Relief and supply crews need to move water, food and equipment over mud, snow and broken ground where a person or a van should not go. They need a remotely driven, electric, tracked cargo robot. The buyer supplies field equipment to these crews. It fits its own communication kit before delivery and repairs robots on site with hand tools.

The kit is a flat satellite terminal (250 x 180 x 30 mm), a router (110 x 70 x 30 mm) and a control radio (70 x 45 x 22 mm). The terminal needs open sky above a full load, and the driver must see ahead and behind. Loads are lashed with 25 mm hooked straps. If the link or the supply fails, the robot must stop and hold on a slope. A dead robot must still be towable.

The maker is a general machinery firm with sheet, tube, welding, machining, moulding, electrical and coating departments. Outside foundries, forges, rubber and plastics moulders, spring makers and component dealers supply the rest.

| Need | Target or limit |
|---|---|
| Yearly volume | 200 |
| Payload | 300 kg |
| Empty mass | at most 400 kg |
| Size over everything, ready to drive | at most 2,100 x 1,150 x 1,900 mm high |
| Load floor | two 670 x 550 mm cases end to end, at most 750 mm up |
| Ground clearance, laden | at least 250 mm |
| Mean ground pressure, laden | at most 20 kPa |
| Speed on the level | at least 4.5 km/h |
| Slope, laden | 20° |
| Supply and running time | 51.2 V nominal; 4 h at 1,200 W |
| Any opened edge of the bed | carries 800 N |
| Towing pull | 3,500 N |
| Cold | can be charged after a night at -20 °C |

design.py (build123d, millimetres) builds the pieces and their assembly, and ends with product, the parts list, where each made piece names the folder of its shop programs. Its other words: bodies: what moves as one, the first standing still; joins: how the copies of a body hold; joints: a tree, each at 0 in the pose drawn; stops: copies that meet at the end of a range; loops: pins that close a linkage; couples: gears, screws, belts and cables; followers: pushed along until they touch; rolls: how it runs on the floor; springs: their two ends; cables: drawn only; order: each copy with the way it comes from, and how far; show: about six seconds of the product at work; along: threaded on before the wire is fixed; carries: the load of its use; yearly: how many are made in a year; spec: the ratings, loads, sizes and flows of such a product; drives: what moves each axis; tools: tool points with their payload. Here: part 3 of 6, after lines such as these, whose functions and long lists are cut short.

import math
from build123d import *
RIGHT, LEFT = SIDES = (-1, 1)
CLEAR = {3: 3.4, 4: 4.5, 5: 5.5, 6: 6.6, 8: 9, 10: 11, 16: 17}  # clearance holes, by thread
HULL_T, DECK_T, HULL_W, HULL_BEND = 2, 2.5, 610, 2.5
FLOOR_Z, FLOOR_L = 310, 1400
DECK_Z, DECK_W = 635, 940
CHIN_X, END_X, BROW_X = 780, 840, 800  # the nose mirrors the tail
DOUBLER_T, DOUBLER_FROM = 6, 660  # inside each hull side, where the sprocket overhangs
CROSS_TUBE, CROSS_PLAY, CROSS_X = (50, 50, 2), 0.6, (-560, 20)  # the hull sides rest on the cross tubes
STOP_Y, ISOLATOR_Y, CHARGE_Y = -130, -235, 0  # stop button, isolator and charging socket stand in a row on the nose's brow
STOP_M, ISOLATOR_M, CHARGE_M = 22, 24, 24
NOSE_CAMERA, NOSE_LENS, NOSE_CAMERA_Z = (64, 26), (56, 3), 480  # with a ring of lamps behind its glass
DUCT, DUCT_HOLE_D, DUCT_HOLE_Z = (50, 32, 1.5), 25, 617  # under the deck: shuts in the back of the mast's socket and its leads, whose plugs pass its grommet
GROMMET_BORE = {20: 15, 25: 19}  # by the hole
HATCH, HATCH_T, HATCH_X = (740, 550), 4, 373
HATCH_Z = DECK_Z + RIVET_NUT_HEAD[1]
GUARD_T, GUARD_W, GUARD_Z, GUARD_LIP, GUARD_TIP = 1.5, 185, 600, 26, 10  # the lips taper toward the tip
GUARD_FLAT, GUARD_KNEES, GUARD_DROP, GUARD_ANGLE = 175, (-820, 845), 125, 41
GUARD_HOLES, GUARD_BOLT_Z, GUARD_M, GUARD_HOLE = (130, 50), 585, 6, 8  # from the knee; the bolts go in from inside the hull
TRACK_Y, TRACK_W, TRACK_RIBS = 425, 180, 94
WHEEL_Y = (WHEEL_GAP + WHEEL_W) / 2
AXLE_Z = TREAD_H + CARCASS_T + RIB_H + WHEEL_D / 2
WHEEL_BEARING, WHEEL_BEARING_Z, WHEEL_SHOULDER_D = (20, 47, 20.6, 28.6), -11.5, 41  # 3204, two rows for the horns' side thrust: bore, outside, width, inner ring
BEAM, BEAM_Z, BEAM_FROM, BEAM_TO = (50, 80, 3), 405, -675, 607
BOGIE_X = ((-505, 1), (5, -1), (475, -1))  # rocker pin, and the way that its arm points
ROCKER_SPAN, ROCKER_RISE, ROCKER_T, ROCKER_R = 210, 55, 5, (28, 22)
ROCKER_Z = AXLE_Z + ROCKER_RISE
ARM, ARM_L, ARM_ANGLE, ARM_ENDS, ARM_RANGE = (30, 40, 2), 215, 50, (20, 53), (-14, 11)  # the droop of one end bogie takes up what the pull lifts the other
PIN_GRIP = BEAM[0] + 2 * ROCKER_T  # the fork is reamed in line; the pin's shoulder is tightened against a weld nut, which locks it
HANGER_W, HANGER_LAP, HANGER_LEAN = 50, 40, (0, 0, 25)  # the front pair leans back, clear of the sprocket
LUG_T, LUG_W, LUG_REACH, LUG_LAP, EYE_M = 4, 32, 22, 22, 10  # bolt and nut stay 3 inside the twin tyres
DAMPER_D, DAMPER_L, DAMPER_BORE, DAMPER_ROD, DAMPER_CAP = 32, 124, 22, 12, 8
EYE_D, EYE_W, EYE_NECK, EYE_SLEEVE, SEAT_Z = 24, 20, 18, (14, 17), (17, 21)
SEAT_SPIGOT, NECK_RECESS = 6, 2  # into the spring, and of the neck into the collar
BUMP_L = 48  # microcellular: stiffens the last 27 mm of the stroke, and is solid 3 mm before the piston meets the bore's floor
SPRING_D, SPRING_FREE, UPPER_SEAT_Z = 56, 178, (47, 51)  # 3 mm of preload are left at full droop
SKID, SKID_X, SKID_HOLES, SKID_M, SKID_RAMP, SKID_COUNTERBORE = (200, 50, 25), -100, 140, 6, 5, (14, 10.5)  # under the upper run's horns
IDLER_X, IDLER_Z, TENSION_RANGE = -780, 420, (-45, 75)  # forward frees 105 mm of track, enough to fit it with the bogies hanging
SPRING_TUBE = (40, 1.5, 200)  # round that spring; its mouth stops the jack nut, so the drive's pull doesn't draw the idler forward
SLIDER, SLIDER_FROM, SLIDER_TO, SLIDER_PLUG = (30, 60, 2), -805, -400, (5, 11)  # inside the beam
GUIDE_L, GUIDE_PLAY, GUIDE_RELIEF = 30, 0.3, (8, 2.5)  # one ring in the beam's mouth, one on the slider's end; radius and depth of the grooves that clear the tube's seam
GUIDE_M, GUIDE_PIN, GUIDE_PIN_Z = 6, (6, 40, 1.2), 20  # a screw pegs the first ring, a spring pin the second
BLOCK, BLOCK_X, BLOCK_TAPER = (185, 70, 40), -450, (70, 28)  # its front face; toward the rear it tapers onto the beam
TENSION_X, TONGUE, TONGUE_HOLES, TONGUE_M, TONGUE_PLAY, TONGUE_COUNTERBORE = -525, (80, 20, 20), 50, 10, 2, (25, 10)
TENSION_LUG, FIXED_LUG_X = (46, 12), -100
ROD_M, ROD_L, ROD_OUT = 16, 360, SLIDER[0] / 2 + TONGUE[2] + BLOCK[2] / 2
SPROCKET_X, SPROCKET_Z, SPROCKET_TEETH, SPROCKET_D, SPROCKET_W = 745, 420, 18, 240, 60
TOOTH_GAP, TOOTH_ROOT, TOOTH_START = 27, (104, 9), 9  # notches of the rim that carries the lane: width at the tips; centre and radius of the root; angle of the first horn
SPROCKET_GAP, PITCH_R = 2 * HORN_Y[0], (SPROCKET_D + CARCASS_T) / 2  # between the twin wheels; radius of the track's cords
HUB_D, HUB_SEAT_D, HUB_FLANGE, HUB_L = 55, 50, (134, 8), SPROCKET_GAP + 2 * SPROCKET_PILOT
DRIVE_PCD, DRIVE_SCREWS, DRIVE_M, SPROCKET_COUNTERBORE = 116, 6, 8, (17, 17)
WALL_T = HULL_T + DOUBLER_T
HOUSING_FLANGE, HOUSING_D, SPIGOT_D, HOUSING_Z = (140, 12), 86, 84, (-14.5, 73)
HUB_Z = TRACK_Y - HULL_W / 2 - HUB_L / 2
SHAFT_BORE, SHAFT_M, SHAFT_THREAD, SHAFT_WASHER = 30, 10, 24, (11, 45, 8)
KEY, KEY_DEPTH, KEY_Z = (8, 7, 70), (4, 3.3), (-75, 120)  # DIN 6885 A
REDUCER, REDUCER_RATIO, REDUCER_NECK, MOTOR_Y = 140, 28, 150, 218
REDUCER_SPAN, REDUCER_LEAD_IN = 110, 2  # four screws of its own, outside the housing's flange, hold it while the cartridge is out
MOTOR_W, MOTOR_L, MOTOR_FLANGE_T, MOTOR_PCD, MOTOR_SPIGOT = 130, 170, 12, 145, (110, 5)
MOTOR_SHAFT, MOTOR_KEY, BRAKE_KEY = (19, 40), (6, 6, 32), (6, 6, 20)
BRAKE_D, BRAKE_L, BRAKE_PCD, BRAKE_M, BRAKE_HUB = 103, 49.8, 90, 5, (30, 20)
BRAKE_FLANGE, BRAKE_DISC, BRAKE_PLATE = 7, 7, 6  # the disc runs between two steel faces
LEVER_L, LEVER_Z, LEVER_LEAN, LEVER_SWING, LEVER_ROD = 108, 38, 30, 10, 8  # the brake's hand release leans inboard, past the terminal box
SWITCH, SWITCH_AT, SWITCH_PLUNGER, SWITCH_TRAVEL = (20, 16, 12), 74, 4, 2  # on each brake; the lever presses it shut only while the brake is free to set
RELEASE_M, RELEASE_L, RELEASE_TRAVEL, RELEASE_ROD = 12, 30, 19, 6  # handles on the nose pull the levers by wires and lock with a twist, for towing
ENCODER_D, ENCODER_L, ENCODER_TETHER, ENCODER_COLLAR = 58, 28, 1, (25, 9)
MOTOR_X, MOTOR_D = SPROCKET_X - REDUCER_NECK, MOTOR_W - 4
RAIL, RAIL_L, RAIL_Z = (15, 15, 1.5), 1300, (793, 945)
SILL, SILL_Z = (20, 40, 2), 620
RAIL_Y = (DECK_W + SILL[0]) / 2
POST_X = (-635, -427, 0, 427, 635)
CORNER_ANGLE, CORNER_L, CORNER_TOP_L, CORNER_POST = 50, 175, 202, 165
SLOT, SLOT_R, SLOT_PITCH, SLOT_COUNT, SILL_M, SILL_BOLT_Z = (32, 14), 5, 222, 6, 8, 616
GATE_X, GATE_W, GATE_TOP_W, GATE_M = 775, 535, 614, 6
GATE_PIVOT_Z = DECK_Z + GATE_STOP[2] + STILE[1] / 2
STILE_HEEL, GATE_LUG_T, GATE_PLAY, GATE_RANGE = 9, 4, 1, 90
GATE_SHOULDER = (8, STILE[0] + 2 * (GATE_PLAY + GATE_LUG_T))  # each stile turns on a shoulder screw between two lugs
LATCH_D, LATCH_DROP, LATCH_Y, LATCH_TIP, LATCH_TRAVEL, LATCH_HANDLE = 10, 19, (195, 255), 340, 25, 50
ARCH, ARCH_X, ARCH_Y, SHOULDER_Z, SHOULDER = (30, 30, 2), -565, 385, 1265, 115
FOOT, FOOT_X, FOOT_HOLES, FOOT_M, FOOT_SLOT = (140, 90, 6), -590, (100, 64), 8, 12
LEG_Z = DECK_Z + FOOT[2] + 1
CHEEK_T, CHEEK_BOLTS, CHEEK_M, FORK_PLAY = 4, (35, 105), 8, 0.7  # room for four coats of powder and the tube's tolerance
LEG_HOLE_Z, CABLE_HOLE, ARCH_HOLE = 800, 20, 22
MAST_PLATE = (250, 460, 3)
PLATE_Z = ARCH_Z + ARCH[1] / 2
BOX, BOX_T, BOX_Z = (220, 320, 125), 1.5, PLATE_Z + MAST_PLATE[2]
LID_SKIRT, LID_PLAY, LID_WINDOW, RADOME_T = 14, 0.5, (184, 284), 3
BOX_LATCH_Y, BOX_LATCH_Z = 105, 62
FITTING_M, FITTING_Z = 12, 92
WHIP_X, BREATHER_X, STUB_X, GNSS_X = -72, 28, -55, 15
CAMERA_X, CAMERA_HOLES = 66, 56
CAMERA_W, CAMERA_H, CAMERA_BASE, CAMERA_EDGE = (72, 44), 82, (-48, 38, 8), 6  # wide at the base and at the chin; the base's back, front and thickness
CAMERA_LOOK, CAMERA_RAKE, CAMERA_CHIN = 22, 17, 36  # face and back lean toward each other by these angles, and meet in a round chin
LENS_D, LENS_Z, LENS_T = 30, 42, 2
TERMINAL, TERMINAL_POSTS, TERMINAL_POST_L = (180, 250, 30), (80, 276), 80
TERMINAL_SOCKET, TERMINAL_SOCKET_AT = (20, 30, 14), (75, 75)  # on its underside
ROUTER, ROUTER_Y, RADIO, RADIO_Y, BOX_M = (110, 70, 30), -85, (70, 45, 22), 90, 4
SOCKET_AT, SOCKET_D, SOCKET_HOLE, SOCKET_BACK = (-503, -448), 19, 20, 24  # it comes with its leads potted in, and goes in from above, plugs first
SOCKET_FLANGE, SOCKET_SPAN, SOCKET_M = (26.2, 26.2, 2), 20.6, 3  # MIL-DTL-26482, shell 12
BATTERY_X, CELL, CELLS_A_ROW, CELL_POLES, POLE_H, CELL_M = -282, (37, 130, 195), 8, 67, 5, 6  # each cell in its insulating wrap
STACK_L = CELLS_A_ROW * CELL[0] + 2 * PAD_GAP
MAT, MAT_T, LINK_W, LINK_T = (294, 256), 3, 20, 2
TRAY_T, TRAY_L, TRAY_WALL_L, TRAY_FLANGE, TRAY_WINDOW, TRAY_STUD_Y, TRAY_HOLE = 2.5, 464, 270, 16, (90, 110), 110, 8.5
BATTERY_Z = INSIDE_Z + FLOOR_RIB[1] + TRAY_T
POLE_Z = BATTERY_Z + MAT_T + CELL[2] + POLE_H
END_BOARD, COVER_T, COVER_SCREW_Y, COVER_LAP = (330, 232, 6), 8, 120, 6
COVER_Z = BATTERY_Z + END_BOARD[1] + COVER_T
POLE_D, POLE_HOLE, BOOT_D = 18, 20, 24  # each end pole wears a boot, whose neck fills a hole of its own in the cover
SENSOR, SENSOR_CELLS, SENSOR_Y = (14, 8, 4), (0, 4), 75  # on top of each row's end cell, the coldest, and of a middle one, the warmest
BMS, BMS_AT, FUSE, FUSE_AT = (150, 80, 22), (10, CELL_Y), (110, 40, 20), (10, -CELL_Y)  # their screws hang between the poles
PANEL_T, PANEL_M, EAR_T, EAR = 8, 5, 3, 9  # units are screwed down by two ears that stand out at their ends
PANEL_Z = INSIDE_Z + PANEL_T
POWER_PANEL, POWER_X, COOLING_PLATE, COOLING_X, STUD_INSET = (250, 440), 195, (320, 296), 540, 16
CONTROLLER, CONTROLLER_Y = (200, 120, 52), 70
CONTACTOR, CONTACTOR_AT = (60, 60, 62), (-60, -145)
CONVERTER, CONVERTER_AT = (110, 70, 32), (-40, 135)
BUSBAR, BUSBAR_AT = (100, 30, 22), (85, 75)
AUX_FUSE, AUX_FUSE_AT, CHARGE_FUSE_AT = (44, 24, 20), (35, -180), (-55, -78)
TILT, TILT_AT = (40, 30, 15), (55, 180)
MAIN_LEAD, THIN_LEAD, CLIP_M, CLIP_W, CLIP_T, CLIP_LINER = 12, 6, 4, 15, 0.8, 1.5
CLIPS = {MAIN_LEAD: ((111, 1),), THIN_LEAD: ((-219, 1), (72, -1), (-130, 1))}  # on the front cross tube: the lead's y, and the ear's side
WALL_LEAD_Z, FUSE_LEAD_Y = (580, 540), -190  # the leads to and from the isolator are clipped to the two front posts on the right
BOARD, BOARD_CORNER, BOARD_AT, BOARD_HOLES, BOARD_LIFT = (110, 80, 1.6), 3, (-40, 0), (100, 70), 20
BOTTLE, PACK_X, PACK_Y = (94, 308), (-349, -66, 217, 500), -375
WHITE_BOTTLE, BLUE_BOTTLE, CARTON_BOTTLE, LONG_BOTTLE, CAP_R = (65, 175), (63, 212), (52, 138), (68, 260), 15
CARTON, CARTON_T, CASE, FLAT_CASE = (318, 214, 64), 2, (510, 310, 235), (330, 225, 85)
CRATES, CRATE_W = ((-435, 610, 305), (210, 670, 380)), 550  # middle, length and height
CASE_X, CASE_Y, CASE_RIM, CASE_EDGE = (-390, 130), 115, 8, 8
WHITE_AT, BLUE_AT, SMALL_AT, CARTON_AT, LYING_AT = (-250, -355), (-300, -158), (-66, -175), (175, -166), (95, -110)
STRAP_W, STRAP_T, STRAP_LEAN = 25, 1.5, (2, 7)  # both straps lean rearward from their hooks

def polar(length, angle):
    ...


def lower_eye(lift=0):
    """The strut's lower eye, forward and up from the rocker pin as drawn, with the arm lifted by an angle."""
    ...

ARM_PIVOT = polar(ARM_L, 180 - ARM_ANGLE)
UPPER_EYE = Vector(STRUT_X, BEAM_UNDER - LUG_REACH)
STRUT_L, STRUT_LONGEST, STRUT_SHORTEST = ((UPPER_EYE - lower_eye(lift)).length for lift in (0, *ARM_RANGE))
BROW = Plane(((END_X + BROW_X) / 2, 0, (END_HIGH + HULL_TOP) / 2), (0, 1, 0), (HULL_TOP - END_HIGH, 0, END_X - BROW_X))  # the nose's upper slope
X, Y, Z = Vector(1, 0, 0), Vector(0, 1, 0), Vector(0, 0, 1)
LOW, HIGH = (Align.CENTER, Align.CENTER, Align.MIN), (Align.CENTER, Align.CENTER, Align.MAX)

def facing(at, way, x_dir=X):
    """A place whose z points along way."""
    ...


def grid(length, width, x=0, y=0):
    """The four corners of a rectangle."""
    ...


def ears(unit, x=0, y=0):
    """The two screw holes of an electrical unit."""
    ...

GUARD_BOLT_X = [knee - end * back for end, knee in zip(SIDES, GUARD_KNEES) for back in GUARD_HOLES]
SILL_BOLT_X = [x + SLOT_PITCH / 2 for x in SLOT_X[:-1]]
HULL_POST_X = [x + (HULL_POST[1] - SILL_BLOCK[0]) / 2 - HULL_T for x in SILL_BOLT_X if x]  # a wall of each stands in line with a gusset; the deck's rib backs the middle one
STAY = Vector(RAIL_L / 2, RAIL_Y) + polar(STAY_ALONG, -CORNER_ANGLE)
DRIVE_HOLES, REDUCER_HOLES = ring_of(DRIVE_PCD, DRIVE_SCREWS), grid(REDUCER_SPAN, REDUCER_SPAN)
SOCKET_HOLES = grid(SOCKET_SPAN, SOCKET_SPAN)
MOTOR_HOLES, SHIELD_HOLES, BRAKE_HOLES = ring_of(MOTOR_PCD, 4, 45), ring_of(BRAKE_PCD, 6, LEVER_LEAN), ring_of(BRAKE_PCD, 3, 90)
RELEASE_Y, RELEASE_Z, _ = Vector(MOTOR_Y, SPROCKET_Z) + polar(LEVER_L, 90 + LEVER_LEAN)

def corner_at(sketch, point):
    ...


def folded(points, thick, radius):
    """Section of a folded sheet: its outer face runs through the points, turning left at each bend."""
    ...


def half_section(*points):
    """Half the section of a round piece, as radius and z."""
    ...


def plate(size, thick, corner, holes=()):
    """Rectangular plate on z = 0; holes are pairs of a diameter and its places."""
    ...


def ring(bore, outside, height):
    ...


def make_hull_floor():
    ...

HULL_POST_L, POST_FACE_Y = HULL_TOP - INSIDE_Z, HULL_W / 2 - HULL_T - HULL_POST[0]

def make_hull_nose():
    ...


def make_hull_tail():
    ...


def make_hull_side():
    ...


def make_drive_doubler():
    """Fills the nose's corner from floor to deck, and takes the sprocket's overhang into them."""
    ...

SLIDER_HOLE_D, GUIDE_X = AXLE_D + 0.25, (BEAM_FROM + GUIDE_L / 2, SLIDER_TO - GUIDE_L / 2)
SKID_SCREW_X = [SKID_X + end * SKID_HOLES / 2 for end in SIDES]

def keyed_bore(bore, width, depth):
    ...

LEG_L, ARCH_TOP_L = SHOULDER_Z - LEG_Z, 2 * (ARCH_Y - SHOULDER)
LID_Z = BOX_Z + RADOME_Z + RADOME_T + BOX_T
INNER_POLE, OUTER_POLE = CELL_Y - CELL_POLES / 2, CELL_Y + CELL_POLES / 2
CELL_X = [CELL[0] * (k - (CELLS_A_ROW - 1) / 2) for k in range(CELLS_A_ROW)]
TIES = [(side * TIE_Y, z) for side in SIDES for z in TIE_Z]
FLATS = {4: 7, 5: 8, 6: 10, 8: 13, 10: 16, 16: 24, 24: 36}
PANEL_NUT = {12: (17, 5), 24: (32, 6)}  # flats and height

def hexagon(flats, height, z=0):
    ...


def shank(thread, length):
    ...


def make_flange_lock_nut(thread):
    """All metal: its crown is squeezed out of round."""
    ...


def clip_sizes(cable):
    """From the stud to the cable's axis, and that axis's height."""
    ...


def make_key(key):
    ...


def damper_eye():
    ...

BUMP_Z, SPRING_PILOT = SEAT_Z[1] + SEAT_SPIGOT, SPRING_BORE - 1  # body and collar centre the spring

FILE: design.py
def make_damper_body():
    (back, seat), spigot = UPPER_SEAT_Z, UPPER_SEAT_Z[1] + SEAT_SPIGOT
    with BuildPart() as body:
        add(damper_eye())
        revolve(half_section((DAMPER_BORE / 2, SEAT_Z[1]), (0, SEAT_Z[1]), (0, SEAT_Z[0]), (DAMPER_D / 2, SEAT_Z[0]), (DAMPER_D / 2, back), (SPRING_D / 2, back), (SPRING_D / 2, seat),
                             (SPRING_PILOT / 2, seat), (SPRING_PILOT / 2, spigot), (DAMPER_D / 2, spigot + 3), (DAMPER_D / 2, DAMPER_L), (DAMPER_ROD / 2 + 0.05, DAMPER_L),
                             (DAMPER_ROD / 2 + 0.05, DAMPER_L - DAMPER_CAP), (DAMPER_BORE / 2, DAMPER_L - DAMPER_CAP)), Axis.Z)
    return body.part


def make_damper_rod():
    """Its piston meets the body's cap at full droop."""
    piston = STRUT_LONGEST - DAMPER_L + DAMPER_CAP
    with BuildPart() as rod:
        add(damper_eye())
        revolve(half_section((0, SEAT_Z[0]), (DAMPER_ROD / 2, SEAT_Z[0]), (DAMPER_ROD / 2, piston), (DAMPER_BORE / 2 - 0.05, piston), (DAMPER_BORE / 2 - 0.05, piston + 8), (0, piston + 8)), Axis.Z)
    return rod.part


def make_spring_collar():
    """Slotted, so that it goes on from the side while the spring is held back; the eye's neck in its recess and the spring round its spigot keep it there."""
    with BuildPart() as collar:
        Cylinder(SPRING_D / 2, SEAT_Z[1] - SEAT_Z[0], align=LOW)
        Cylinder(SPRING_PILOT / 2, BUMP_Z - SEAT_Z[0], align=LOW)
        Cylinder(EYE_NECK / 2 + 0.1, NECK_RECESS, align=LOW, mode=Mode.SUBTRACT)
        Hole(DAMPER_ROD / 2 + 0.05)
        Box(SPRING_D, DAMPER_ROD + 0.1, SPRING_D, align=(Align.MIN, Align.CENTER, Align.CENTER), mode=Mode.SUBTRACT)
    return collar.part


def make_bump_stop():
    with BuildPart() as bump:
        revolve(half_section((DAMPER_ROD / 2, 0), (DAMPER_D / 2, 0), (DAMPER_D / 2 - 2, BUMP_L), (DAMPER_ROD / 2, BUMP_L)), Axis.Z)
    return bump.part


# Bought units: drive

REDUCER_AXIS = MOTOR_Y - HULL_W / 2
REDUCER_FACE = Plane((-REDUCER_NECK, 0, REDUCER_AXIS), (0, 1, 0), (1, 0, 0))
OUTPUT_D, OUTPUT_Z, INPUT_D, INPUT_Z, LIP, TAPPED = 50, (-17.5, -140), 40, 8, 3, 18
TAIL_D, MOTOR_BOX, ROTOR = 15, (40, 70, 110), (70, 100)
ENCODER_SCREW = facing((0, -ENCODER_COLLAR[0] / 2, ENCODER_L + 5), -Y)
MOTOR_LEAD_R, MOTOR_LEADS = 103, (-125, -100, -75, -50)  # sockets for three phases and the Hall sensors


def make_reducer_case():
    with BuildPart() as case:
        with BuildSketch(Plane.XY.offset(-WALL_T)):
            RectangleRounded(REDUCER, REDUCER, 30)
        extrude(amount=-REDUCER)
        with Locations(REDUCER_FACE):
            Cylinder(55, REDUCER_NECK - 30, align=LOW)
            add(plate((MOTOR_W, MOTOR_W), TAPPED + 2, 8))
        with Locations(REDUCER_FACE):
            Cylinder(MOTOR_SPIGOT[0] / 2 + 0.02, MOTOR_SPIGOT[1] + 0.5, align=LOW, mode=Mode.SUBTRACT)
            Cylinder(INPUT_D / 2 - LIP, INPUT_Z, align=LOW, mode=Mode.SUBTRACT)
            with Locations((0, 0, INPUT_Z - 0.1)):
                Cylinder(INPUT_D / 2 + 0.05, REDUCER_NECK - INPUT_Z, align=LOW, mode=Mode.SUBTRACT)
            with Locations(*MOTOR_HOLES):
                Cylinder(DRIVE_M / 2, TAPPED, align=LOW, mode=Mode.SUBTRACT)
        with Locations((0, 0, -WALL_T)):
            Hole(SPIGOT_D / 2, 7)
            Cone(SPIGOT_D / 2, (SPIGOT_D + REDUCER_LEAD_IN) / 2, REDUCER_LEAD_IN / 2, align=HIGH, mode=Mode.SUBTRACT)
            Hole(OUTPUT_D / 2 - LIP, -OUTPUT_Z[0])
            with Locations(*DRIVE_HOLES, *REDUCER_HOLES):
                Hole(DRIVE_M / 2, TAPPED)
        with Locations((0, 0, OUTPUT_Z[0] + 0.1)):
            Cylinder(OUTPUT_D / 2 + 0.05, OUTPUT_Z[0] - OUTPUT_Z[1] + 0.2, align=HIGH, mode=Mode.SUBTRACT)
    return case.part


def make_reducer_output():
    with BuildPart() as output:
        with BuildSketch(Plane.XY.offset(OUTPUT_Z[0])):
            Circle(OUTPUT_D / 2)
            add(keyed_bore(SHAFT_BORE, KEY[0], KEY_DEPTH[1]), mode=Mode.SUBTRACT)
        extrude(amount=OUTPUT_Z[1] - OUTPUT_Z[0])
        with Locations((0, 0, OUTPUT_Z[0])):
            Cone(SHAFT_BORE / 2, SHAFT_BORE / 2 + REDUCER_LEAD_IN, REDUCER_LEAD_IN, align=HIGH, mode=Mode.SUBTRACT)
    return output.part


def make_reducer_input():
    with BuildPart() as piece:
        with Locations((0, 0, INPUT_Z)):
            Cylinder(INPUT_D / 2, REDUCER_NECK - OUTPUT_D / 2 - INPUT_Z - 0.1, align=LOW)
        extrude(keyed_bore(MOTOR_SHAFT[0] + 0.02, MOTOR_KEY[0], 2.8), MOTOR_SHAFT[1] + 2, mode=Mode.SUBTRACT)
    return piece.part


def make_motor_stator():
    """The flange's face is z = 0, and the terminal box is at +x."""
    with BuildPart() as motor:
        Cylinder(MOTOR_D / 2, MOTOR_L, align=HIGH)
        with BuildSketch(Plane.XY.offset(-2 * MOTOR_FLANGE_T)), PolarLocations(MOTOR_D / 2, 24):
            Rectangle(10, 6)  # between the cooling ribs
        extrude(amount=4 * MOTOR_FLANGE_T - MOTOR_L, mode=Mode.SUBTRACT)
        with Locations((0, 0, -MOTOR_FLANGE_T)):
            add(plate((MOTOR_W, MOTOR_W), MOTOR_FLANGE_T, 8, [(CLEAR[DRIVE_M], MOTOR_HOLES)]))
        Cylinder(MOTOR_SPIGOT[0] / 2, MOTOR_SPIGOT[1], align=LOW)
        with Locations((MOTOR_W / 2 + 8, 0, -MOTOR_L / 2)):
            Box(*MOTOR_BOX)
        with Locations(*[facing((MOTOR_LEAD_R, 0, z), X, Y) for z in MOTOR_LEADS]):
            Cylinder(9, 12, align=HIGH)
        with Locations((0, 0, -MOTOR_L / 2)):
            Cylinder(ROTOR[0] / 2 + 0.5, ROTOR[1] + 1, mode=Mode.SUBTRACT)
        Hole(MOTOR_SHAFT[0] / 2 + 0.05)
        with Locations(*[(x, y, -MOTOR_L) for x, y in SHIELD_HOLES]):
            Cylinder(BRAKE_M / 2, 14, align=LOW, mode=Mode.SUBTRACT)
    return motor.part


def make_motor_rotor():
    """With a key at each end, and a tail for the encoder."""
    tail = MOTOR_L + BRAKE_HUB[1] + 6
    with BuildPart() as rotor:
        with Locations((0, 0, MOTOR_SHAFT[1])):
            Cylinder(MOTOR_SHAFT[0] / 2, MOTOR_SHAFT[1] + tail, align=HIGH)
        Cylinder(TAIL_D / 2, MOTOR_L + BRAKE_L + ENCODER_L + ENCODER_COLLAR[1], align=HIGH)
        with Locations((0, 0, -MOTOR_L / 2)):
            Cylinder(ROTOR[0] / 2, ROTOR[1])
        for key, way, z in ((MOTOR_KEY, 1, MOTOR_SHAFT[1] - 17), (BRAKE_KEY, -1, -MOTOR_L - 11)):
            with Locations(Plane((way * (MOTOR_SHAFT[0] / 2 - 3.5), 0, z), (0, 0, 1), (way, 0, 0))):
                add(make_key(key))
    return rotor.part


def make_brake_flange():
    with BuildPart() as flange:
        add(ring(BRAKE_HUB[0] + 1, BRAKE_D - 1, BRAKE_FLANGE))
        with Locations(*BRAKE_HOLES):
            Hole(BRAKE_M / 2 + 0.15)
    return flange.part


def make_brake_body():
    low = BRAKE_FLANGE + BRAKE_DISC + BRAKE_PLATE + 0.2
    with BuildPart() as body:
        revolve(half_section((BRAKE_HUB[0] / 2 + 0.5, low), (BRAKE_D / 2, low), (BRAKE_D / 2, BRAKE_L - 1), (BRAKE_D / 2 - 1, BRAKE_L), (BRAKE_HUB[0] / 2 + 0.5, BRAKE_L)), Axis.Z)
        with Locations(*[(x, y, BRAKE_FLANGE) for x, y in BRAKE_HOLES]):
            Cylinder(4.5, low, align=LOW)
            Hole(BRAKE_M / 2 + 0.15)
        with Locations(*[facing((end * BRAKE_D / 2, 0, LEVER_Z), X * end, Y) for end in SIDES]):
            Hole(LEVER_ROD / 2 + 0.05, LEVER_ROD)
    return body.part


def make_brake_lever():
    """A yoke on two trunnions, with a rod along -y; the bolts by which it draws the plate back are inside the brake."""
    inside, thick, wide = BRAKE_D / 2 + 3.5, 3, 12
    with BuildPart() as lever:
        with BuildSketch():
            Circle(inside + thick)
            Circle(inside, mode=Mode.SUBTRACT)
            with Locations((0, wide / 2)):
                Rectangle(2 * BRAKE_D, BRAKE_D, align=(Align.CENTER, Align.MIN), mode=Mode.SUBTRACT)
        extrude(amount=wide / 2, both=True)
        with Locations(*[facing((end * (BRAKE_D / 2 - LEVER_ROD + 0.2), 0, 0), X * end, Y) for end in SIDES]):
            Cylinder(LEVER_ROD / 2, inside - BRAKE_D / 2 + LEVER_ROD, align=LOW)
        with Locations(facing((0, -inside, 0), -Y)):
            Cylinder(LEVER_ROD / 2, LEVER_L + 6 - inside, align=LOW)
        with Locations((0, -LEVER_L)):
            Hole(1.25)
    return lever.part


SWITCH_Z = LEVER_Z + LEVER_ROD / 2 + SWITCH_TRAVEL


def make_brake_switch():
    """Its arm is screwed to the brake's back; the plunger points at the lever's rod."""
    with BuildPart() as switch:
        with Locations((0, -SWITCH_AT, SWITCH_Z)):
            Box(*SWITCH, align=LOW)
            with Locations((0, 0, 2 * SWITCH_TRAVEL)):
                Cylinder(SWITCH_PLUNGER / 2 + 1, 2 * SWITCH_TRAVEL - 1, align=HIGH, mode=Mode.SUBTRACT)
            Cylinder(SWITCH_PLUNGER / 2 + 0.05, 1, align=LOW, mode=Mode.SUBTRACT)
        with Locations((0, SWITCH[1] / 2 - SWITCH_AT, BRAKE_L)):
            Box(SWITCH[0], SWITCH_AT - SWITCH[1] / 2 - BRAKE_D / 2 + 10, 3, align=(Align.CENTER, Align.MIN, Align.MIN))
    return switch.part


def make_switch_plunger():
    with BuildPart() as plunger, Locations((0, -SWITCH_AT, SWITCH_Z + SWITCH_TRAVEL + 1)):
        Cylinder(SWITCH_PLUNGER / 2, 2 * SWITCH_TRAVEL + 1, align=HIGH)
        Cylinder(SWITCH_PLUNGER / 2 + 0.9, 0.8, align=LOW)
    return plunger.part


def make_release_body():
    return wall_fitting(RELEASE_M, PANEL_NUT[RELEASE_M][0], 8, RELEASE_L, RELEASE_ROD + 0.1)


RELEASE_END = -RELEASE_L - RELEASE_TRAVEL - 3


def make_release_handle():
    with BuildPart() as handle:
        revolve(half_section((0, RELEASE_END), (4.5, RELEASE_END), (4.5, RELEASE_END + 3), (RELEASE_ROD / 2, RELEASE_END + 3), (RELEASE_ROD / 2, 8), (6, 8), (6, 22), (0, 22)), Axis.Z)
        with BuildSketch(Plane.XY.offset(22)):
            SlotOverall(56, 14)
        extrude(amount=10)
    return handle.part


def make_brake_plate():
    with BuildPart() as piece:
        with Locations((0, 0, BRAKE_FLANGE + BRAKE_DISC)):
            add(ring(BRAKE_HUB[0] + 1, BRAKE_D - 1, BRAKE_PLATE))
        with Locations(*BRAKE_HOLES):
            Hole(4.7)
    return piece.part


def make_brake_disc():
    with BuildPart() as disc:
        with Locations((0, 0, BRAKE_FLANGE)):
            Cylinder(BRAKE_PCD / 2 - 6, BRAKE_DISC, align=LOW)
        Cylinder(BRAKE_HUB[0] / 2, BRAKE_HUB[1], align=LOW)
        extrude(Rot(0, 0, 90) * keyed_bore(MOTOR_SHAFT[0], BRAKE_KEY[0], 2.8), BRAKE_HUB[1], mode=Mode.SUBTRACT)
    return disc.part


def make_encoder_case():
    """Its three-armed tether lies under the brake's screws."""
    with BuildPart() as case:
        Cylinder(ENCODER_D / 2, ENCODER_L, align=LOW)
        with BuildSketch(), PolarLocations(BRAKE_PCD / 4, 3, 90):
            SlotCenterToCenter(BRAKE_PCD / 2, 13)
        extrude(amount=ENCODER_TETHER)
        Hole(10.05)
        with Locations(*BRAKE_HOLES):
            Hole(CLEAR[BRAKE_M] / 2)
    return case.part


def make_encoder_hub():
    with BuildPart() as hub:
        add(ring(TAIL_D, 20, ENCODER_L + 1))
        with Locations((0, 0, ENCODER_L + 0.5)):
            add(ring(TAIL_D, *ENCODER_COLLAR))
        with Locations(ENCODER_SCREW):
            Hole(2, 7)
    return hub.part


def make_set_screw():
    with BuildPart() as screw:
        add(shank(4, 5))
        add(hexagon(2, 2, -2), mode=Mode.SUBTRACT)
    return screw.part


# Bought units: electrics

STUD_H, STUD_LEAD_Z, STOP_TRAVEL = 16, 12, 5
BUSBAR_POLES = [(x, 0) for x in (-36, -12, 12, 36)]
PAIR, FUSE_POLES, BMS_POLES = ([(end * x, 0) for end in SIDES] for x in (16, 35, 55))
CONTROLLER_POLES = [(-80, -40), (-80, 40), (-70, 0), (-45, 0), (-20, 0)]  # plus, minus and three phases
CONTROLLER_PLUGS = [(5, 0), (35, 0), (75, -30), (75, 30)]  # Hall sensors, encoder, bus in and out
BMS_PLUGS = [(-30, -28), (-10, -28), (10, -28), (30, -28)]  # cell taps, heater with thermistor, cell sensors, bus
CONVERTER_PLUGS, COIL_PLUG, AUX_PLUGS, TILT_PLUG = [(35, -15), (35, 15), (-35, -15)], [(0, 22)], [(-12, 0), (12, 0)], [(0, 0)]
ROUTER_PLUGS, RADIO_PLUGS = [(x, y) for x in (-40, 0, 40) for y in (-20, 20)], [(-22, 0), (0, 0), (22, 0)]


def unit(size, poles=(), plugs=(), hole=CLEAR[PANEL_M]):
    """A cased electrical unit on z = 0 with two ears; poles are M8 studs on its top, plugs keyed sockets."""
    with BuildPart() as case:
        add(plate(size, size[2], 4))
        add(plate((size[0] + 4 * EAR - 4, min(size[1], 24)), EAR_T, 4, [(hole, ears(size))]))
        with Locations((0, 0, size[2])):
            for at in poles:
                with Locations(at):
                    Cylinder(4, STUD_H, align=LOW)
                    add(hexagon(FLATS[8], 9))
            for at in plugs:
                with Locations(at):
                    Box(14, 10, 10, align=LOW)
    return case.part


def make_cell():
    with BuildPart() as cell:
        add(plate(CELL, CELL[2], 3))
        with Locations((0, 0, CELL[2])), GridLocations(0, CELL_POLES, 1, 2):
            Cylinder(POLE_D / 2, POLE_H, align=LOW)
            Cylinder(CELL_M / 2, POLE_H + 12, align=LOW)
    return cell.part


def make_cell_sensor():
    return plate(SENSOR, SENSOR[2], 1)


def make_pole_boot():
    """Grips the pole, covers its nut and lug, and lines the cover's hole. The pole's face is z = 0."""
    grip, neck, top = POLE_D / 2 - 0.3, POLE_HOLE / 2 - 0.2, COVER_Z - POLE_Z + 2
    with BuildPart() as boot:
        revolve(half_section((grip, -POLE_H), (BOOT_D / 2, -POLE_H), (BOOT_D / 2, 16), (neck, 22), (neck, top), (MAIN_LEAD / 2, top), (MAIN_LEAD / 2, 22), (grip, 15)), Axis.Z)
    return boot.part


def make_stud_boot():
    """Grips a stud's nut; the lead leaves along +x."""
    with BuildPart() as boot:
        Cylinder(BOOT_D / 2, STUD_H + 5, align=LOW)
        with Locations(facing((0, 0, STUD_LEAD_Z), X, Y)):
            Cylinder(MAIN_LEAD / 2 + 2, BOOT_D, align=LOW)
            Cylinder(MAIN_LEAD / 2, BOOT_D, align=LOW, mode=Mode.SUBTRACT)
        Cylinder(FLATS[8] / 2 + 0.4, STUD_H + 3, align=LOW, mode=Mode.SUBTRACT)
    return boot.part


def make_heater_mat():
    return plate(MAT, MAT_T, 5)


def make_stop_body():
    with BuildPart() as body:
        revolve(half_section((0, -13), (11, -13), (11, 0), (14.75, 0), (14.75, 9.8), (13.5, 11), (9.15, 11), (9.15, 5), (0, 5)), Axis.Z)
    return body.part


def make_stop_head():
    with BuildPart() as head:
        revolve(half_section((0, 5 + STOP_TRAVEL), (9, 5 + STOP_TRAVEL), (9, 20), (15, 20), (15, 39), (0, 39)), Axis.Z)
        fillet(head.edges().filter_by(GeomType.CIRCLE).group_by(Axis.Z)[-1], 9.5)
    return head.part


def make_stop_nut():
    with BuildPart() as nut:
        with BuildSketch(Plane.XY.offset(-HULL_T)):
            Circle(14.5)
            with PolarLocations(14.5, 12):
                Circle(1.45, mode=Mode.SUBTRACT)
            Circle(11, mode=Mode.SUBTRACT)
        extrude(amount=-6)
    return nut.part


def make_stop_contacts():
    with BuildPart() as contacts:
        with Locations((0, 0, -13)):
            Box(29.5, 29.5, 6, align=HIGH)
            with GridLocations(10, 0, 2, 1):
                Box(9.7, 38, 34, align=HIGH)
    return contacts.part


def make_isolator_body():
    """Fitted from inside; z = 0 is the hull's outer face."""
    with BuildPart() as body:
        revolve(half_section((0, -40), (25, -40), (25, -HULL_T), (ISOLATOR_M / 2, -HULL_T), (ISOLATOR_M / 2, 14), (6.05, 14), (6.05, -10), (0, -10)), Axis.Z)
        with Locations(*[(x, y, -40) for x, y in PAIR]):
            Cylinder(4, STUD_H, align=HIGH)
    return body.part


def make_isolator_key():
    with BuildPart() as key:
        with Locations((0, 0, -10)):
            Cylinder(6, 30, align=LOW)
        with BuildSketch(Plane.XY.offset(18)):
            SlotOverall(52, 12, rotation=90)
        extrude(amount=14)
    return key.part


def wall_fitting(thread, flange, height, length, bore):
    """A gland, socket or plug with a hexagon on the wall's outer face, z = 0, and a thread through it."""
    with BuildPart() as fitting:
        add([hexagon(flange, min(height, 5)), shank(thread, length)])
        Cylinder(flange / 2 - 0.5, height, align=LOW)
        if bore:
            Hole(bore / 2)
    return fitting.part


SOCKET_H, SOCKET_BORE = 13, (15, 10)


def make_mast_socket():
    with BuildPart() as socket:
        add(plate(SOCKET_FLANGE, SOCKET_FLANGE[2], 2.5, [(SOCKET_M + 0.2, SOCKET_HOLES)]))
        with Locations((0, 0, SOCKET_H)):
            Cylinder(SOCKET_D / 2, SOCKET_H + SOCKET_BACK, align=HIGH)
            Hole(SOCKET_BORE[0] / 2, SOCKET_BORE[1])
    return socket.part


def make_mast_plug():
    """Its bayonet ring stands over the socket's screws."""
    nose, tip, barrel = SOCKET_BORE[0] / 2, SOCKET_H - SOCKET_BORE[1] + 0.5, SOCKET_D / 2
    with BuildPart() as plug:
        revolve(half_section((0, tip), (nose, tip), (nose, SOCKET_H), (barrel + 0.05, SOCKET_H), (barrel + 0.05, 6), (13, 6), (13, 22), (barrel, 22), (barrel, 38), (6, 50), (0, 50)), Axis.Z)
    return plug.part


def make_grommet(hole, wall, closed=False):
    bore, waist = GROMMET_BORE[hole] / 2, hole / 2
    with BuildPart() as grommet:
        revolve(half_section((bore, 2), (waist + 2, 2), (waist + 2, 0), (waist, 0), (waist, -wall), (waist + 1.5, -wall), (waist + 1.5, -wall - 1.5), (bore, -wall - 1.5)), Axis.Z)
        if closed:
            Cylinder(waist, 2, align=LOW)
    return grommet.part


def make_drain_valve():
    """A grommet with a duckbill, whose slit opens outward only."""
    with BuildPart() as valve:
        add(make_grommet(CABLE_HOLE, HULL_T, closed=True))
        with BuildSketch(Plane.XZ):
            Polygon((-6, 2), (6, 2), (1, 14), (-1, 14), align=None)
        extrude(amount=7, both=True)
        with BuildSketch(Plane.XZ):
            Polygon((-4.5, 0), (4.5, 0), (0.1, 12), (0.1, 14), (-0.1, 14), (-0.1, 12), align=None)
        extrude(amount=5.5, both=True, mode=Mode.SUBTRACT)
    return valve.part


def make_cable_bush():
    """Lines a hole through the box's floor and the mast plate."""
    deep = BOX_T + MAST_PLATE[2]
    with BuildPart() as bush:
        revolve(half_section((8, 1.5), (11.5, 1.5), (11.5, 0), (CABLE_HOLE / 2, 0), (CABLE_HOLE / 2, -deep), (8, -deep)), Axis.Z)
    return bush.part


AERIAL_OUT = 18


def aerial(*outline):
    """A side-mounted aerial: a foot with a stud through the wall at z = 0, and a round radiator along y."""
    with BuildPart() as piece:
        add(shank(FITTING_M, 9))
        Box(22, 20, AERIAL_OUT + 10, align=LOW)
        revolve(Pos(0, 0, AERIAL_OUT) * Rot(-90, 0, 0) * half_section(*outline), Axis((0, 0, AERIAL_OUT), (0, 1, 0)))
    return piece.part


def make_whip_aerial():
    return aerial((0, -62), (6, -62), (6, 64), (13, 64), (13, 76), (1.5, 76), (1.5, 176), (3, 178), (3, 188), (0, 188))


def make_stub_aerial():
    return aerial((0, 0), (7, 0), (7, 104), (8.5, 106), (8.5, 120), (0, 120))


def make_gnss_aerial():
    return aerial((0, 0), (3, 0), (3, 92), (20, 102), (21, 108), (12, 112), (0, 113))


CAMERA_FACE = Plane((CAMERA_BASE[1], 0, CAMERA_BASE[2]), Y, polar(1, CAMERA_LOOK).rotate(Axis.X, 90))
LENS_PLACE = CAMERA_FACE.location * Pos(0, LENS_Z, -LENS_T - 1)


def make_camera():
    """A wedge: the base is z = 0, and the slanted face looks along +x."""
    back, front, base = CAMERA_BASE
    chin = (back + CAMERA_H * math.tan(math.radians(CAMERA_RAKE)), CAMERA_H)
    with BuildPart() as camera:
        with BuildSketch(Plane.XZ) as outline:
            Polygon((back, 0), (front, 0), (front, CAMERA_H), chin, align=None)
            fillet(corner_at(outline, chin), CAMERA_CHIN)
        extrude(amount=CAMERA_W[0], both=True)
        split(bisect_by=CAMERA_FACE, keep=Keep.BOTTOM)
        with BuildSketch(Plane.YZ):
            Trapezoid(CAMERA_W[0], CAMERA_H + 1, math.degrees(math.atan2(2 * CAMERA_H, CAMERA_W[0] - CAMERA_W[1])), align=(Align.CENTER, Align.MIN))
        extrude(amount=front - back, both=True, mode=Mode.INTERSECT)
        fillet(camera.edges().filter_by(lambda edge: edge.center().Z > base + 1), CAMERA_EDGE)
        with Locations(LENS_PLACE):
            Cylinder(LENS_D / 2, 2 * LENS_T, align=LOW, mode=Mode.SUBTRACT)
        with GridLocations(0, CAMERA_HOLES, 1, 2):
            Cylinder(BOX_M / 2, 8, align=LOW, mode=Mode.SUBTRACT)
    return camera.part


def make_camera_lens():
    with BuildPart() as lens, Locations(LENS_PLACE):
        Cylinder(LENS_D / 2 - 0.1, LENS_T, align=LOW)
    return lens.part


def make_nose_camera():
    """Its bezel is rolled over the glass."""
    with BuildPart() as camera:
        Cylinder(NOSE_CAMERA[0] / 2, NOSE_CAMERA[1], align=LOW)
        chamfer(camera.edges().group_by(Axis.Z)[-1], 2)
        add(shank(CHARGE_M, 16))
        with Locations((0, 0, NOSE_CAMERA[1] - 1)):
            Cylinder(NOSE_LENS[0] / 2, NOSE_LENS[1], align=HIGH, mode=Mode.SUBTRACT)
            Cylinder(NOSE_LENS[0] / 2 - 2, 1, align=LOW, mode=Mode.SUBTRACT)
    return camera.part


def make_nose_lens():
    with BuildPart() as lens, Locations((0, 0, NOSE_CAMERA[1] - 1)):
        Cylinder(NOSE_LENS[0] / 2 - 0.1, NOSE_LENS[1], align=HIGH)
    return lens.part


def make_terminal():
    with BuildPart() as terminal:
        add(plate(TERMINAL, TERMINAL[2], 12))
        with Locations(TERMINAL_SOCKET_AT):
            Box(*TERMINAL_SOCKET, align=HIGH)
        with GridLocations(TERMINAL_POSTS[0], 0, 2, 1):
            add(plate((16, TERMINAL_POSTS[1] + 16), EAR_T, 4, [(CLEAR[BOX_M], [(0, side * TERMINAL_POSTS[1] / 2) for side in SIDES])]))
    return terminal.part


def make_draw_latch():
    """A rubber strap, screwed on through its eyelet at the origin, whose hook is stretched over the lid and presses on it."""
    top, back = LID_Z - BOX_Z - BOX_LATCH_Z - 0.5, BOX_T + LID_PLAY + 0.2
    with BuildPart() as latch:
        with BuildSketch(Plane.YZ):
            Polygon((-10, 0), (10, 0), (16, back), (top, back), (top, -10), (top + 4, -10), (top + 4, 7), (top - 20, 13), (16, 13), (8, 6), (-10, 6), align=None)
        extrude(amount=11, both=True)
        Hole(CLEAR[BOX_M] / 2)
    return latch.part


LATCH_BODY_L = LATCH_Y[1] - LATCH_Y[0]


def make_latch_body():
    """A weld-on spring bolt along z, with its spring inside."""
    with BuildPart() as body:
        Box(RAIL[0], 2 * LATCH_DROP - RAIL[1], LATCH_BODY_L, align=LOW)
        Hole(LATCH_D / 2 + 0.1)
        with Locations((0, 0, LATCH_BODY_L - 5)):
            Cylinder(LATCH_D / 2 + 1.5, LATCH_TRAVEL + 4, align=HIGH, mode=Mode.SUBTRACT)
    return body.part


def make_latch_bolt():
    with BuildPart() as bolt:
        with BuildLine():
            FilletPolyline((0, 0, LATCH_TIP - LATCH_Y[0]), (0, 0, -14), (0, -LATCH_HANDLE, -14), radius=LATCH_D)
        with BuildSketch(Plane.XY.offset(LATCH_TIP - LATCH_Y[0])):
            Circle(LATCH_D / 2)
        sweep()
        chamfer(bolt.edges().group_by(Axis.Z)[-1], 2)
        with Locations((0, 0, LATCH_BODY_L - 5)):
            Cylinder(LATCH_D / 2 + 1.3, 4, align=HIGH)
    return bolt.part


# Cargo: packs and cases

def bottle_pack(size, columns, rows):
    """Bottles shrunk together in film, which spans the gaps between them up to their shoulders."""
    r, high, neck = size[0] / 2 + 0.3, size[1], CAP_R - 2
    with BuildPart() as bottle:
        with BuildSketch(Plane.XZ):
            with BuildLine():
                Polyline((neck, high - 18), (neck, high - 12), (CAP_R, high - 12), (CAP_R, high), (0, high), (0, 0), (r - 8, 0), (r, 10), (r, 0.7 * high))
                TangentArc((r, 0.7 * high), (neck, high - 18), tangent=(0, 1))
            make_face()
        revolve(axis=Axis.Z)
    with BuildPart() as pack:
        with GridLocations(size[0], size[0], columns, rows), Locations(Rot(0, 0, 45)):
            add(bottle.part)
        Box((columns - 1) * size[0] + r, (rows - 1) * size[0] + r, 0.68 * high, align=LOW)
    return pack.part


def make_carton():
    with BuildPart() as carton:
        Box(*CARTON, align=LOW)
        with Locations((0, 0, CARTON_T)):
            Box(CARTON[0] - 2 * CARTON_T, CARTON[1] - 2 * CARTON_T, CARTON[2], align=LOW, mode=Mode.SUBTRACT)
    return carton.part


def hard_case(length, width, height):
    """On two skids, with a rim round the lid, and on each side two catches between ribs and a handle."""
    skid, seam, body = 6, 0.75 * height, (length - 2 * CASE_RIM, width - 2 * CASE_RIM)
    with BuildPart() as case:
        with Locations((0, 0, skid)):
            add(plate(body, height - skid, 20))
        fillet(case.edges().group_by(Axis.Z)[-1], CASE_EDGE)
        with Locations((0, 0, seam - CASE_RIM)):
            add(plate((length - 4, width - 4), 2 * CASE_RIM, 26))
        with GridLocations(length - 120, 0, 2, 1):
            Box(60, width - 60, skid, align=LOW)
        with Locations((0, 0, seam)):
            Box(length / 5, width, 3 * CASE_RIM)
            with GridLocations(length / 2, 0, 2, 1):
                Box(40, width, height / 4)
        with Locations((0, 0, skid + CASE_RIM)), GridLocations(length / 2, 0, 2, 1), GridLocations(60, 0, 2, 1):
            Box(CASE_RIM, width - CASE_RIM, seam - skid - CASE_RIM, align=LOW)
    return case.part


HOOK_Z = SILL_Z + SLOT[1] / 2 - STRAP_T - 0.5


def strap(lean, *corners):
    """Webbing over the rails and the cargo's corners, hooked into a slot of each sill; its ratchet, on the left side, is left out"""
    outside = DECK_W / 2 + SILL[0] + STRAP_T
    end = [(outside - 6.5, HOOK_Z + 10), (outside - 6.5, HOOK_Z), (outside + 0.5, HOOK_Z), (outside + 0.5, RAIL_Z[1] + RAIL[1] / 2)]
    run = [(y, (z - HOOK_Z) / math.cos(math.radians(lean))) for y, z in (*end, *corners, *[(-y, z) for y, z in end[::-1]])]
    with BuildPart() as webbing:
        extrude(Rot(0, -lean, 0) * (Plane.YZ * folded(run, STRAP_T, 0.5)), STRAP_W / 2, dir=X, both=True)
    return webbing.part

# Places

HALF_TURNS = [Rot(0, 0, 180), Rot(0, 0, 0)]  # rear and front, or right and left
FLIP = Rot(180, 0, 0)


def across(point, y, way):
    """A place at a point of a side view, with z along the y axis."""
    return facing((point.X, y, point.Y), Y * way)


def upright(point, y, thick, turn=0):
    """A plate's place at a point of a side view, with its middle plane at y."""
    return Pos(point.X, y + thick / 2, point.Y) * Rot(90, 0, 0) * Rot(0, 0, turn)


def within(frames, *places):
    return [frame * place for frame in frames for place in places]


def turned(places):
    return within(places, FLIP)


def spots(points, z=0):
    return [Pos(x, y, z) for x, y in points]


def placed(piece, places):
    return [place * piece for place in places]


ORIGIN = Vector(0, 0)
TAIL = facing((-END_X, 0, 0), -X, -Y)
HATCHES = within(HALF_TURNS, Pos(HATCH_X, 0, 0))
GUARDS = [Pos(knee, side * (HULL_W + GUARD_W) / 2, GUARD_Z) * turn for side in SIDES for knee, turn in zip(GUARD_KNEES, HALF_TURNS)]
GUARD_NUTS = [facing((x, side * (HULL_W / 2 + GUARD_T), GUARD_BOLT_Z), Y * side) for side in SIDES for x in GUARD_BOLT_X]
GUARD_BOLTS = [nut * Pos(0, 0, -GUARD_T - (WALL_T if nut.position.X > DOUBLER_FROM else HULL_T)) for nut in GUARD_NUTS]
STAY_BOLTS = spots(grid(2 * STAY.X, 2 * STAY.Y), SILL_Z + SILL[1] / 2)
BATTERY, POWER, COOLING = Pos(BATTERY_X, 0, BATTERY_Z), Pos(POWER_X, 0, PANEL_Z), Pos(COOLING_X, 0, PANEL_Z)
COVER = Pos(BATTERY_X, 0, COVER_Z)
BRACKETS = within([BATTERY], *[turn * Pos(STACK_L / 2 + END_BOARD[2], 0, 0) for turn in HALF_TURNS])
TRAY = BATTERY * Pos(0, 0, -TRAY_T)

BOGIES = [(side, x, way) for side in SIDES for x, way in BOGIE_X]
BOGIE_FRAMES = [Pos(x, side * TRACK_Y, ROCKER_Z) * HALF_TURNS[way > 0] for side, x, way in BOGIES]
FORK_Y = (BEAM[0] + ROCKER_T) / 2
HANGERS = [frame * upright(ARM_PIVOT, side * FORK_Y, ROCKER_T, -lean) for frame, lean in zip(BOGIE_FRAMES, 2 * HANGER_LEAN) for side in SIDES]
PINS = [frame * across(point, -side * PIN_GRIP / 2, -side) for frame, (side, _, _) in zip(BOGIE_FRAMES, BOGIES) for point in (ARM_PIVOT, ORIGIN)]  # the rear bogies are turned round: their caps face the hull
BOSSES = within(BOGIE_FRAMES, across(ARM_PIVOT, 0, 1), across(ORIGIN, 0, 1))
STRUT_WAY = (lower_eye() - UPPER_EYE).normalized()
STRUTS = within(BOGIE_FRAMES, facing((UPPER_EYE.X, 0, UPPER_EYE.Y), (STRUT_WAY.X, 0, STRUT_WAY.Y), Y))
RODS = within(STRUTS, Pos(0, 0, STRUT_L) * FLIP)
SPRING_SEATS = within(RODS, Pos(0, 0, SEAT_Z[1]))
MIDDLE_SEATS = SPRING_SEATS[1::len(BOGIE_X)]
EYE_BOLTS = {width: [frame * across(eye, side * way * (width / 2 + LUG_T), side * way) for frame, (side, _, way) in zip(BOGIE_FRAMES, BOGIES)] for eye, width in ((UPPER_EYE, BEAM[0]), (lower_eye(), ARM[0]))}
AXLES = [Vector(x + end * ROCKER_SPAN / 2, side * TRACK_Y, AXLE_Z) for side, x, _ in BOGIES for end in SIDES] + [Vector(IDLER_X, side * TRACK_Y, IDLER_Z) for side in SIDES]
WHEELS = [facing(axle + Y * way * WHEEL_Y, Y * way) for axle in AXLES for way in SIDES]
WHEEL_SEATS = within(WHEELS, Pos(0, 0, WHEEL_BEARING_Z))
BEAMS = [Pos(0, side * TRACK_Y, BEAM_Z) for side in SIDES]
SKID_NUTS = within(BEAMS, *[Pos(x, 0, BEAM[1] / 2) for x in SKID_SCREW_X])
GUIDES = within(BEAMS, *[facing((x - GUIDE_L / 2, 0, 0), X, Y) for x in GUIDE_X])
GUIDE_SCREWS = [beam * facing((GUIDE_X[0], side * BEAM[0] / 2, GUIDE_PIN_Z), Y * side) for side, beam in zip(SIDES, BEAMS)]
SKID_SEATS = within(SKID_NUTS, Pos(0, 0, SKID[2] - SKID_COUNTERBORE[1]))
TONGUES = [facing((TENSION_X, side * (TRACK_Y + SLIDER[0] / 2), BEAM_Z), Y * side) for side in SIDES]
TENSION_RODS = [facing((0, side * (TRACK_Y + ROD_OUT), BEAM_Z), X, Z * side) for side in SIDES]
SPRING_TUBES = within(TENSION_RODS, Pos(0, 0, FIXED_LUG_X) * FLIP)
JACK_WASHERS = within(SPRING_TUBES, Pos(0, 0, SPRING_TUBE[2]))
JACK_SCREWS = within(TENSION_RODS, Pos(0, 0, BLOCK_X))

DRIVES = [facing((SPROCKET_X, side * HULL_W / 2, SPROCKET_Z), Y * side) for side in SIDES]
SHAFTS = [drive * Rot(0, 0, -side * TOOTH_START) for side, drive in zip(SIDES, DRIVES)]
HUBS = within(SHAFTS, Pos(0, 0, HUB_Z + HUB_L / 2))
SPROCKETS = [within(HUBS, turn * Pos(0, 0, SPROCKET_GAP / 2)) for turn in (FLIP, Pos())]
SPROCKET_SEATS = within(SPROCKETS[0] + SPROCKETS[1], *spots(DRIVE_HOLES, SPROCKET_W - SPROCKET_COUNTERBORE[1]))
MOTORS = [facing((MOTOR_X, side * MOTOR_Y, SPROCKET_Z), X, Z) for side in SIDES]
DISCS = within(MOTORS, Pos(0, 0, -MOTOR_L) * FLIP * Rot(0, 0, 90))
BRAKES = [disc * Rot(0, 0, -side * LEVER_LEAN) for side, disc in zip(SIDES, DISCS)]
LEVERS = within(BRAKES, Pos(0, 0, LEVER_Z))
RELEASES = [facing((END_X, side * RELEASE_Y, RELEASE_Z), X, Y) for side in SIDES]
ENCODERS = within(BRAKES, Pos(0, 0, BRAKE_L))

LINKS = [Pos(BATTERY_X + x + CELL[0] / 2, side * (INNER_POLE if k % 2 else OUTER_POLE), POLE_Z) for side in SIDES for k, x in enumerate(CELL_X[:-1])]
ROW_LINK = Pos(BATTERY_X + CELL_X[-1], 0, POLE_Z) * Rot(0, 0, 90)
PACK_POLES = [Pos(BATTERY_X + CELL_X[0], side * INNER_POLE, POLE_Z) for side in SIDES]  # plus and minus
SENSORS = [Pos(BATTERY_X + CELL_X[k], side * SENSOR_Y, POLE_Z - POLE_H) for side in SIDES for k in SENSOR_CELLS]
TIE_NUTS = within(BRACKETS, *[facing((TRAY_T, y, z), X, Y) for y, z in TIES])
STOP, ISOLATOR, CHARGE = (Location(BROW) * Pos(y, 0, 0) for y in (STOP_Y, ISOLATOR_Y, CHARGE_Y))
DUCT_HOLES = [facing((SOCKET_AT[0], side * (HULL_W / 2 - HULL_T), DUCT_HOLE_Z), Y * -side) for side in SIDES]
NOSE_EYE = facing((END_X, 0, NOSE_CAMERA_Z), X, Y)
SOCKET = Pos(*SOCKET_AT, DECK_Z)
CONTROLLERS = [COOLING * Pos(0, side * CONTROLLER_Y, 0) for side in SIDES]
BUSBARS = [POWER * Pos(BUSBAR_AT[0], side * BUSBAR_AT[1], 0) * Rot(0, 0, 90) for side in SIDES]  # plus and minus
BMS_PLACE, FUSE_PLACE = COVER * Pos(*BMS_AT), COVER * Pos(*FUSE_AT)
CONTACTOR_PLACE, CONVERTER_PLACE, AUX_PLACE, CHARGE_FUSE_PLACE, TILT_PLACE = (POWER * Pos(*at) for at in (CONTACTOR_AT, CONVERTER_AT, AUX_FUSE_AT, CHARGE_FUSE_AT, TILT_AT))
COVER_STUDS = [(place * Pos(x, y, size[2])).position for place, size, poles in ((FUSE_PLACE, FUSE, FUSE_POLES), (BMS_PLACE, BMS, BMS_POLES)) for x, y in poles]
COVER_LEADS = [PACK_POLES[0].position, Vector(COVER_STUDS[1].X, FUSE_LEAD_Y), PACK_POLES[1].position, Vector(-80, CLIPS[MAIN_LEAD][0][0])]  # where each stud's lead heads
STUD_BOOTS = [facing(stud, Z, (to.X - stud.X, to.Y - stud.Y, 0)) for stud, to in zip(COVER_STUDS, COVER_LEADS)]
CROSS_TOP = BEAM_Z + CROSS_TUBE[1] / 2
CLIP_PLACES = {cable: [Pos(CROSS_X[1], y + ear * clip_sizes(cable)[0], CROSS_TOP) * HALF_TURNS[ear > 0] for y, ear in clips] for cable, clips in CLIPS.items()}
WALL_CLIPS = [facing((x, -POST_FACE_Y, z + clip_sizes(MAIN_LEAD)[0]), Y, -X) for x in HULL_POST_X[2:] for z in WALL_LEAD_Z]
CLIP_STUDS = WALL_CLIPS + CLIP_PLACES[MAIN_LEAD] + CLIP_PLACES[THIN_LEAD]
BOARD_PLACE = POWER * Pos(*BOARD_AT, BOARD_LIFT)

RAILS = within(HALF_TURNS, Pos(0, RAIL_Y, 0))
CORNERS = within(RAILS, Pos(-RAIL_L / 2, 0, 0) * Rot(0, 0, 180 + CORNER_ANGLE) * FLIP, Pos(RAIL_L / 2, 0, 0) * Rot(0, 0, -CORNER_ANGLE))
POSTS = [place for rail, corners in zip(RAILS, (CORNERS[:2], CORNERS[2:])) for place in within([rail], *[Pos(x, 0, 0) for x in POST_X]) + within(corners, Pos(CORNER_POST, 0, 0))]
STANDING = Rot(0, -90, 0)
SILL_BOLTS = within(RAILS, *[facing((x, SILL[0] / 2, SILL_BOLT_Z), Y) for x in SILL_BOLT_X])
GATES = within(HALF_TURNS, Pos(GATE_X, 0, 0))
GATE_LUG_Y = [side * (GATE_W + way * (GATE_SHOULDER[1] - GATE_LUG_T)) / 2 for way in SIDES for side in SIDES]  # the inner pair first
GATE_BOLTS = within(GATES, *[facing((0, side * (GATE_W + GATE_SHOULDER[1]) / 2, GATE_PIVOT_Z), Y * side) for side in SIDES])
CORNER_ENDS = [Pos(0, 0, z) * corner * Pos(length, 0, 0) for corner in CORNERS for z, length in zip(RAIL_Z, (CORNER_L, CORNER_TOP_L))]
GATE_ENDS = within(GATES, *[Pos(0, side * GATE_TOP_W / 2, RAIL_Z[1]) * Rot(0, 0, side * 90) for side in SIDES])
SILL_ENDS = [Pos(0, 0, SILL_Z) * corner * Pos(CORNER_L, 0, 0) for corner in CORNERS]
LATCHES = within(GATES, *[facing((0, side * LATCH_Y[0], RAIL_Z[1] - LATCH_DROP), Y * side, -X * side) for side in SIDES])

LEGS = [facing((ARCH_X, side * ARCH_Y, LEG_Z + LEG_L / 2), X * -side, Z) for side in SIDES]
FORK_W = ARCH[0] + FORK_PLAY
CHEEK_SCREWS = [facing((ARCH_X, side * (ARCH_Y + FORK_W / 2 + CHEEK_T), DECK_Z + FOOT[2] + z), Y * side) for side in SIDES for z in CHEEK_BOLTS]
RADIO_BOX = Pos(ARCH_X, 0, BOX_Z)
BOX_FLOOR = RADIO_BOX * Pos(0, 0, BOX_T)
ROUTER_PLACE, RADIO_PLACE = BOX_FLOOR * Pos(0, ROUTER_Y), BOX_FLOOR * Pos(0, RADIO_Y)
FITTINGS = [RADIO_BOX * facing((x, side * BOX[1] / 2, FITTING_Z), Y * side, X * -side) for side, x in ((RIGHT, WHIP_X), (RIGHT, BREATHER_X), (LEFT, STUB_X), (LEFT, GNSS_X))]
BOX_LATCHES = [RADIO_BOX * facing((end * BOX[0] / 2, side * BOX_LATCH_Y, BOX_LATCH_Z), X * end, Y * end) for end in SIDES for side in SIDES]
CAMERAS = within([Pos(ARCH_X, 0, PLATE_Z)], *[turn * Pos(CAMERA_X, 0, 0) * FLIP for turn in HALF_TURNS])

BED_Z = HATCH_Z + HATCH_T
CRATE_TOPS = [BED_Z + height for _, _, height in CRATES]
WHITE_PACK, SMALL_PACK = Pos(*WHITE_AT, DECK_Z + BOTTLE[1]), Pos(*SMALL_AT, CRATE_TOPS[1])
FLAT_PLACE, CARTON_PLACE = Pos(*BLUE_AT, CRATE_TOPS[0]), Pos(*CARTON_AT, CRATE_TOPS[1])
BLUE_PACK = FLAT_PLACE * Pos(0, -BLUE_BOTTLE[1] / 2, FLAT_CASE[2] + BLUE_BOTTLE[0] + 0.3) * Rot(-90, 0, 0)
CARTON_TOP = CRATE_TOPS[1] + CARTON_T + CARTON_BOTTLE[1]
LYING_PACK = Pos(*LYING_AT, CARTON_TOP + LONG_BOTTLE[0] / 2 + 0.3) * Rot(0, 90, 0)
STRAP_LIFT = STRAP_T + 0.5
CASE_EDGES = [[(CASE_Y + side * (CASE[1] / 2 - CASE_RIM - CASE_EDGE / 2), top + CASE[2] + STRAP_T) for side in (LEFT, RIGHT)] for top in CRATE_TOPS]
REAR_RUN = [*CASE_EDGES[0], (BLUE_PACK.position.Y + 8, BLUE_PACK.position.Z + BLUE_BOTTLE[0] + STRAP_LIFT),
            (WHITE_AT[1] - WHITE_BOTTLE[0] / 2 - CAP_R - STRAP_T, WHITE_PACK.position.Z + WHITE_BOTTLE[1] + STRAP_T)]
LYING_AXIS = Vector(LYING_AT[1] - LONG_BOTTLE[0] / 2, LYING_PACK.position.Z)
FRONT_RUN = [*CASE_EDGES[1], *[tuple(LYING_AXIS + polar(LONG_BOTTLE[0] / 2 + STRAP_LIFT + 0.5, angle))[:2] for angle in (107, 117)],
             (CARTON_AT[1] - 1.5 * CARTON_BOTTLE[0] - CAP_R - STRAP_T, CARTON_TOP + STRAP_T)]


if __name__ == "__main__":
    m6_nut, m8_nut = make_flange_lock_nut(6), make_flange_lock_nut(8)
    assembly = Compound(children=[
        Pos(0, 0, FLOOR_Z) * make_hull_floor(),  # Hull floor-1
        Pos() * make_hull_nose(),  # Hull nose-1
        HALF_TURNS[0] * make_hull_tail(),  # Hull tail-1
        *placed(make_hull_side(), [upright(ORIGIN, side * (HULL_W - HULL_T) / 2, HULL_T) for side in SIDES]),  # Hull side
        *placed(make_drive_doubler(), [upright(ORIGIN, side * ((HULL_W - DOUBLER_T) / 2 - HULL_T), DOUBLER_T) for side in SIDES]),  # Drive doubler
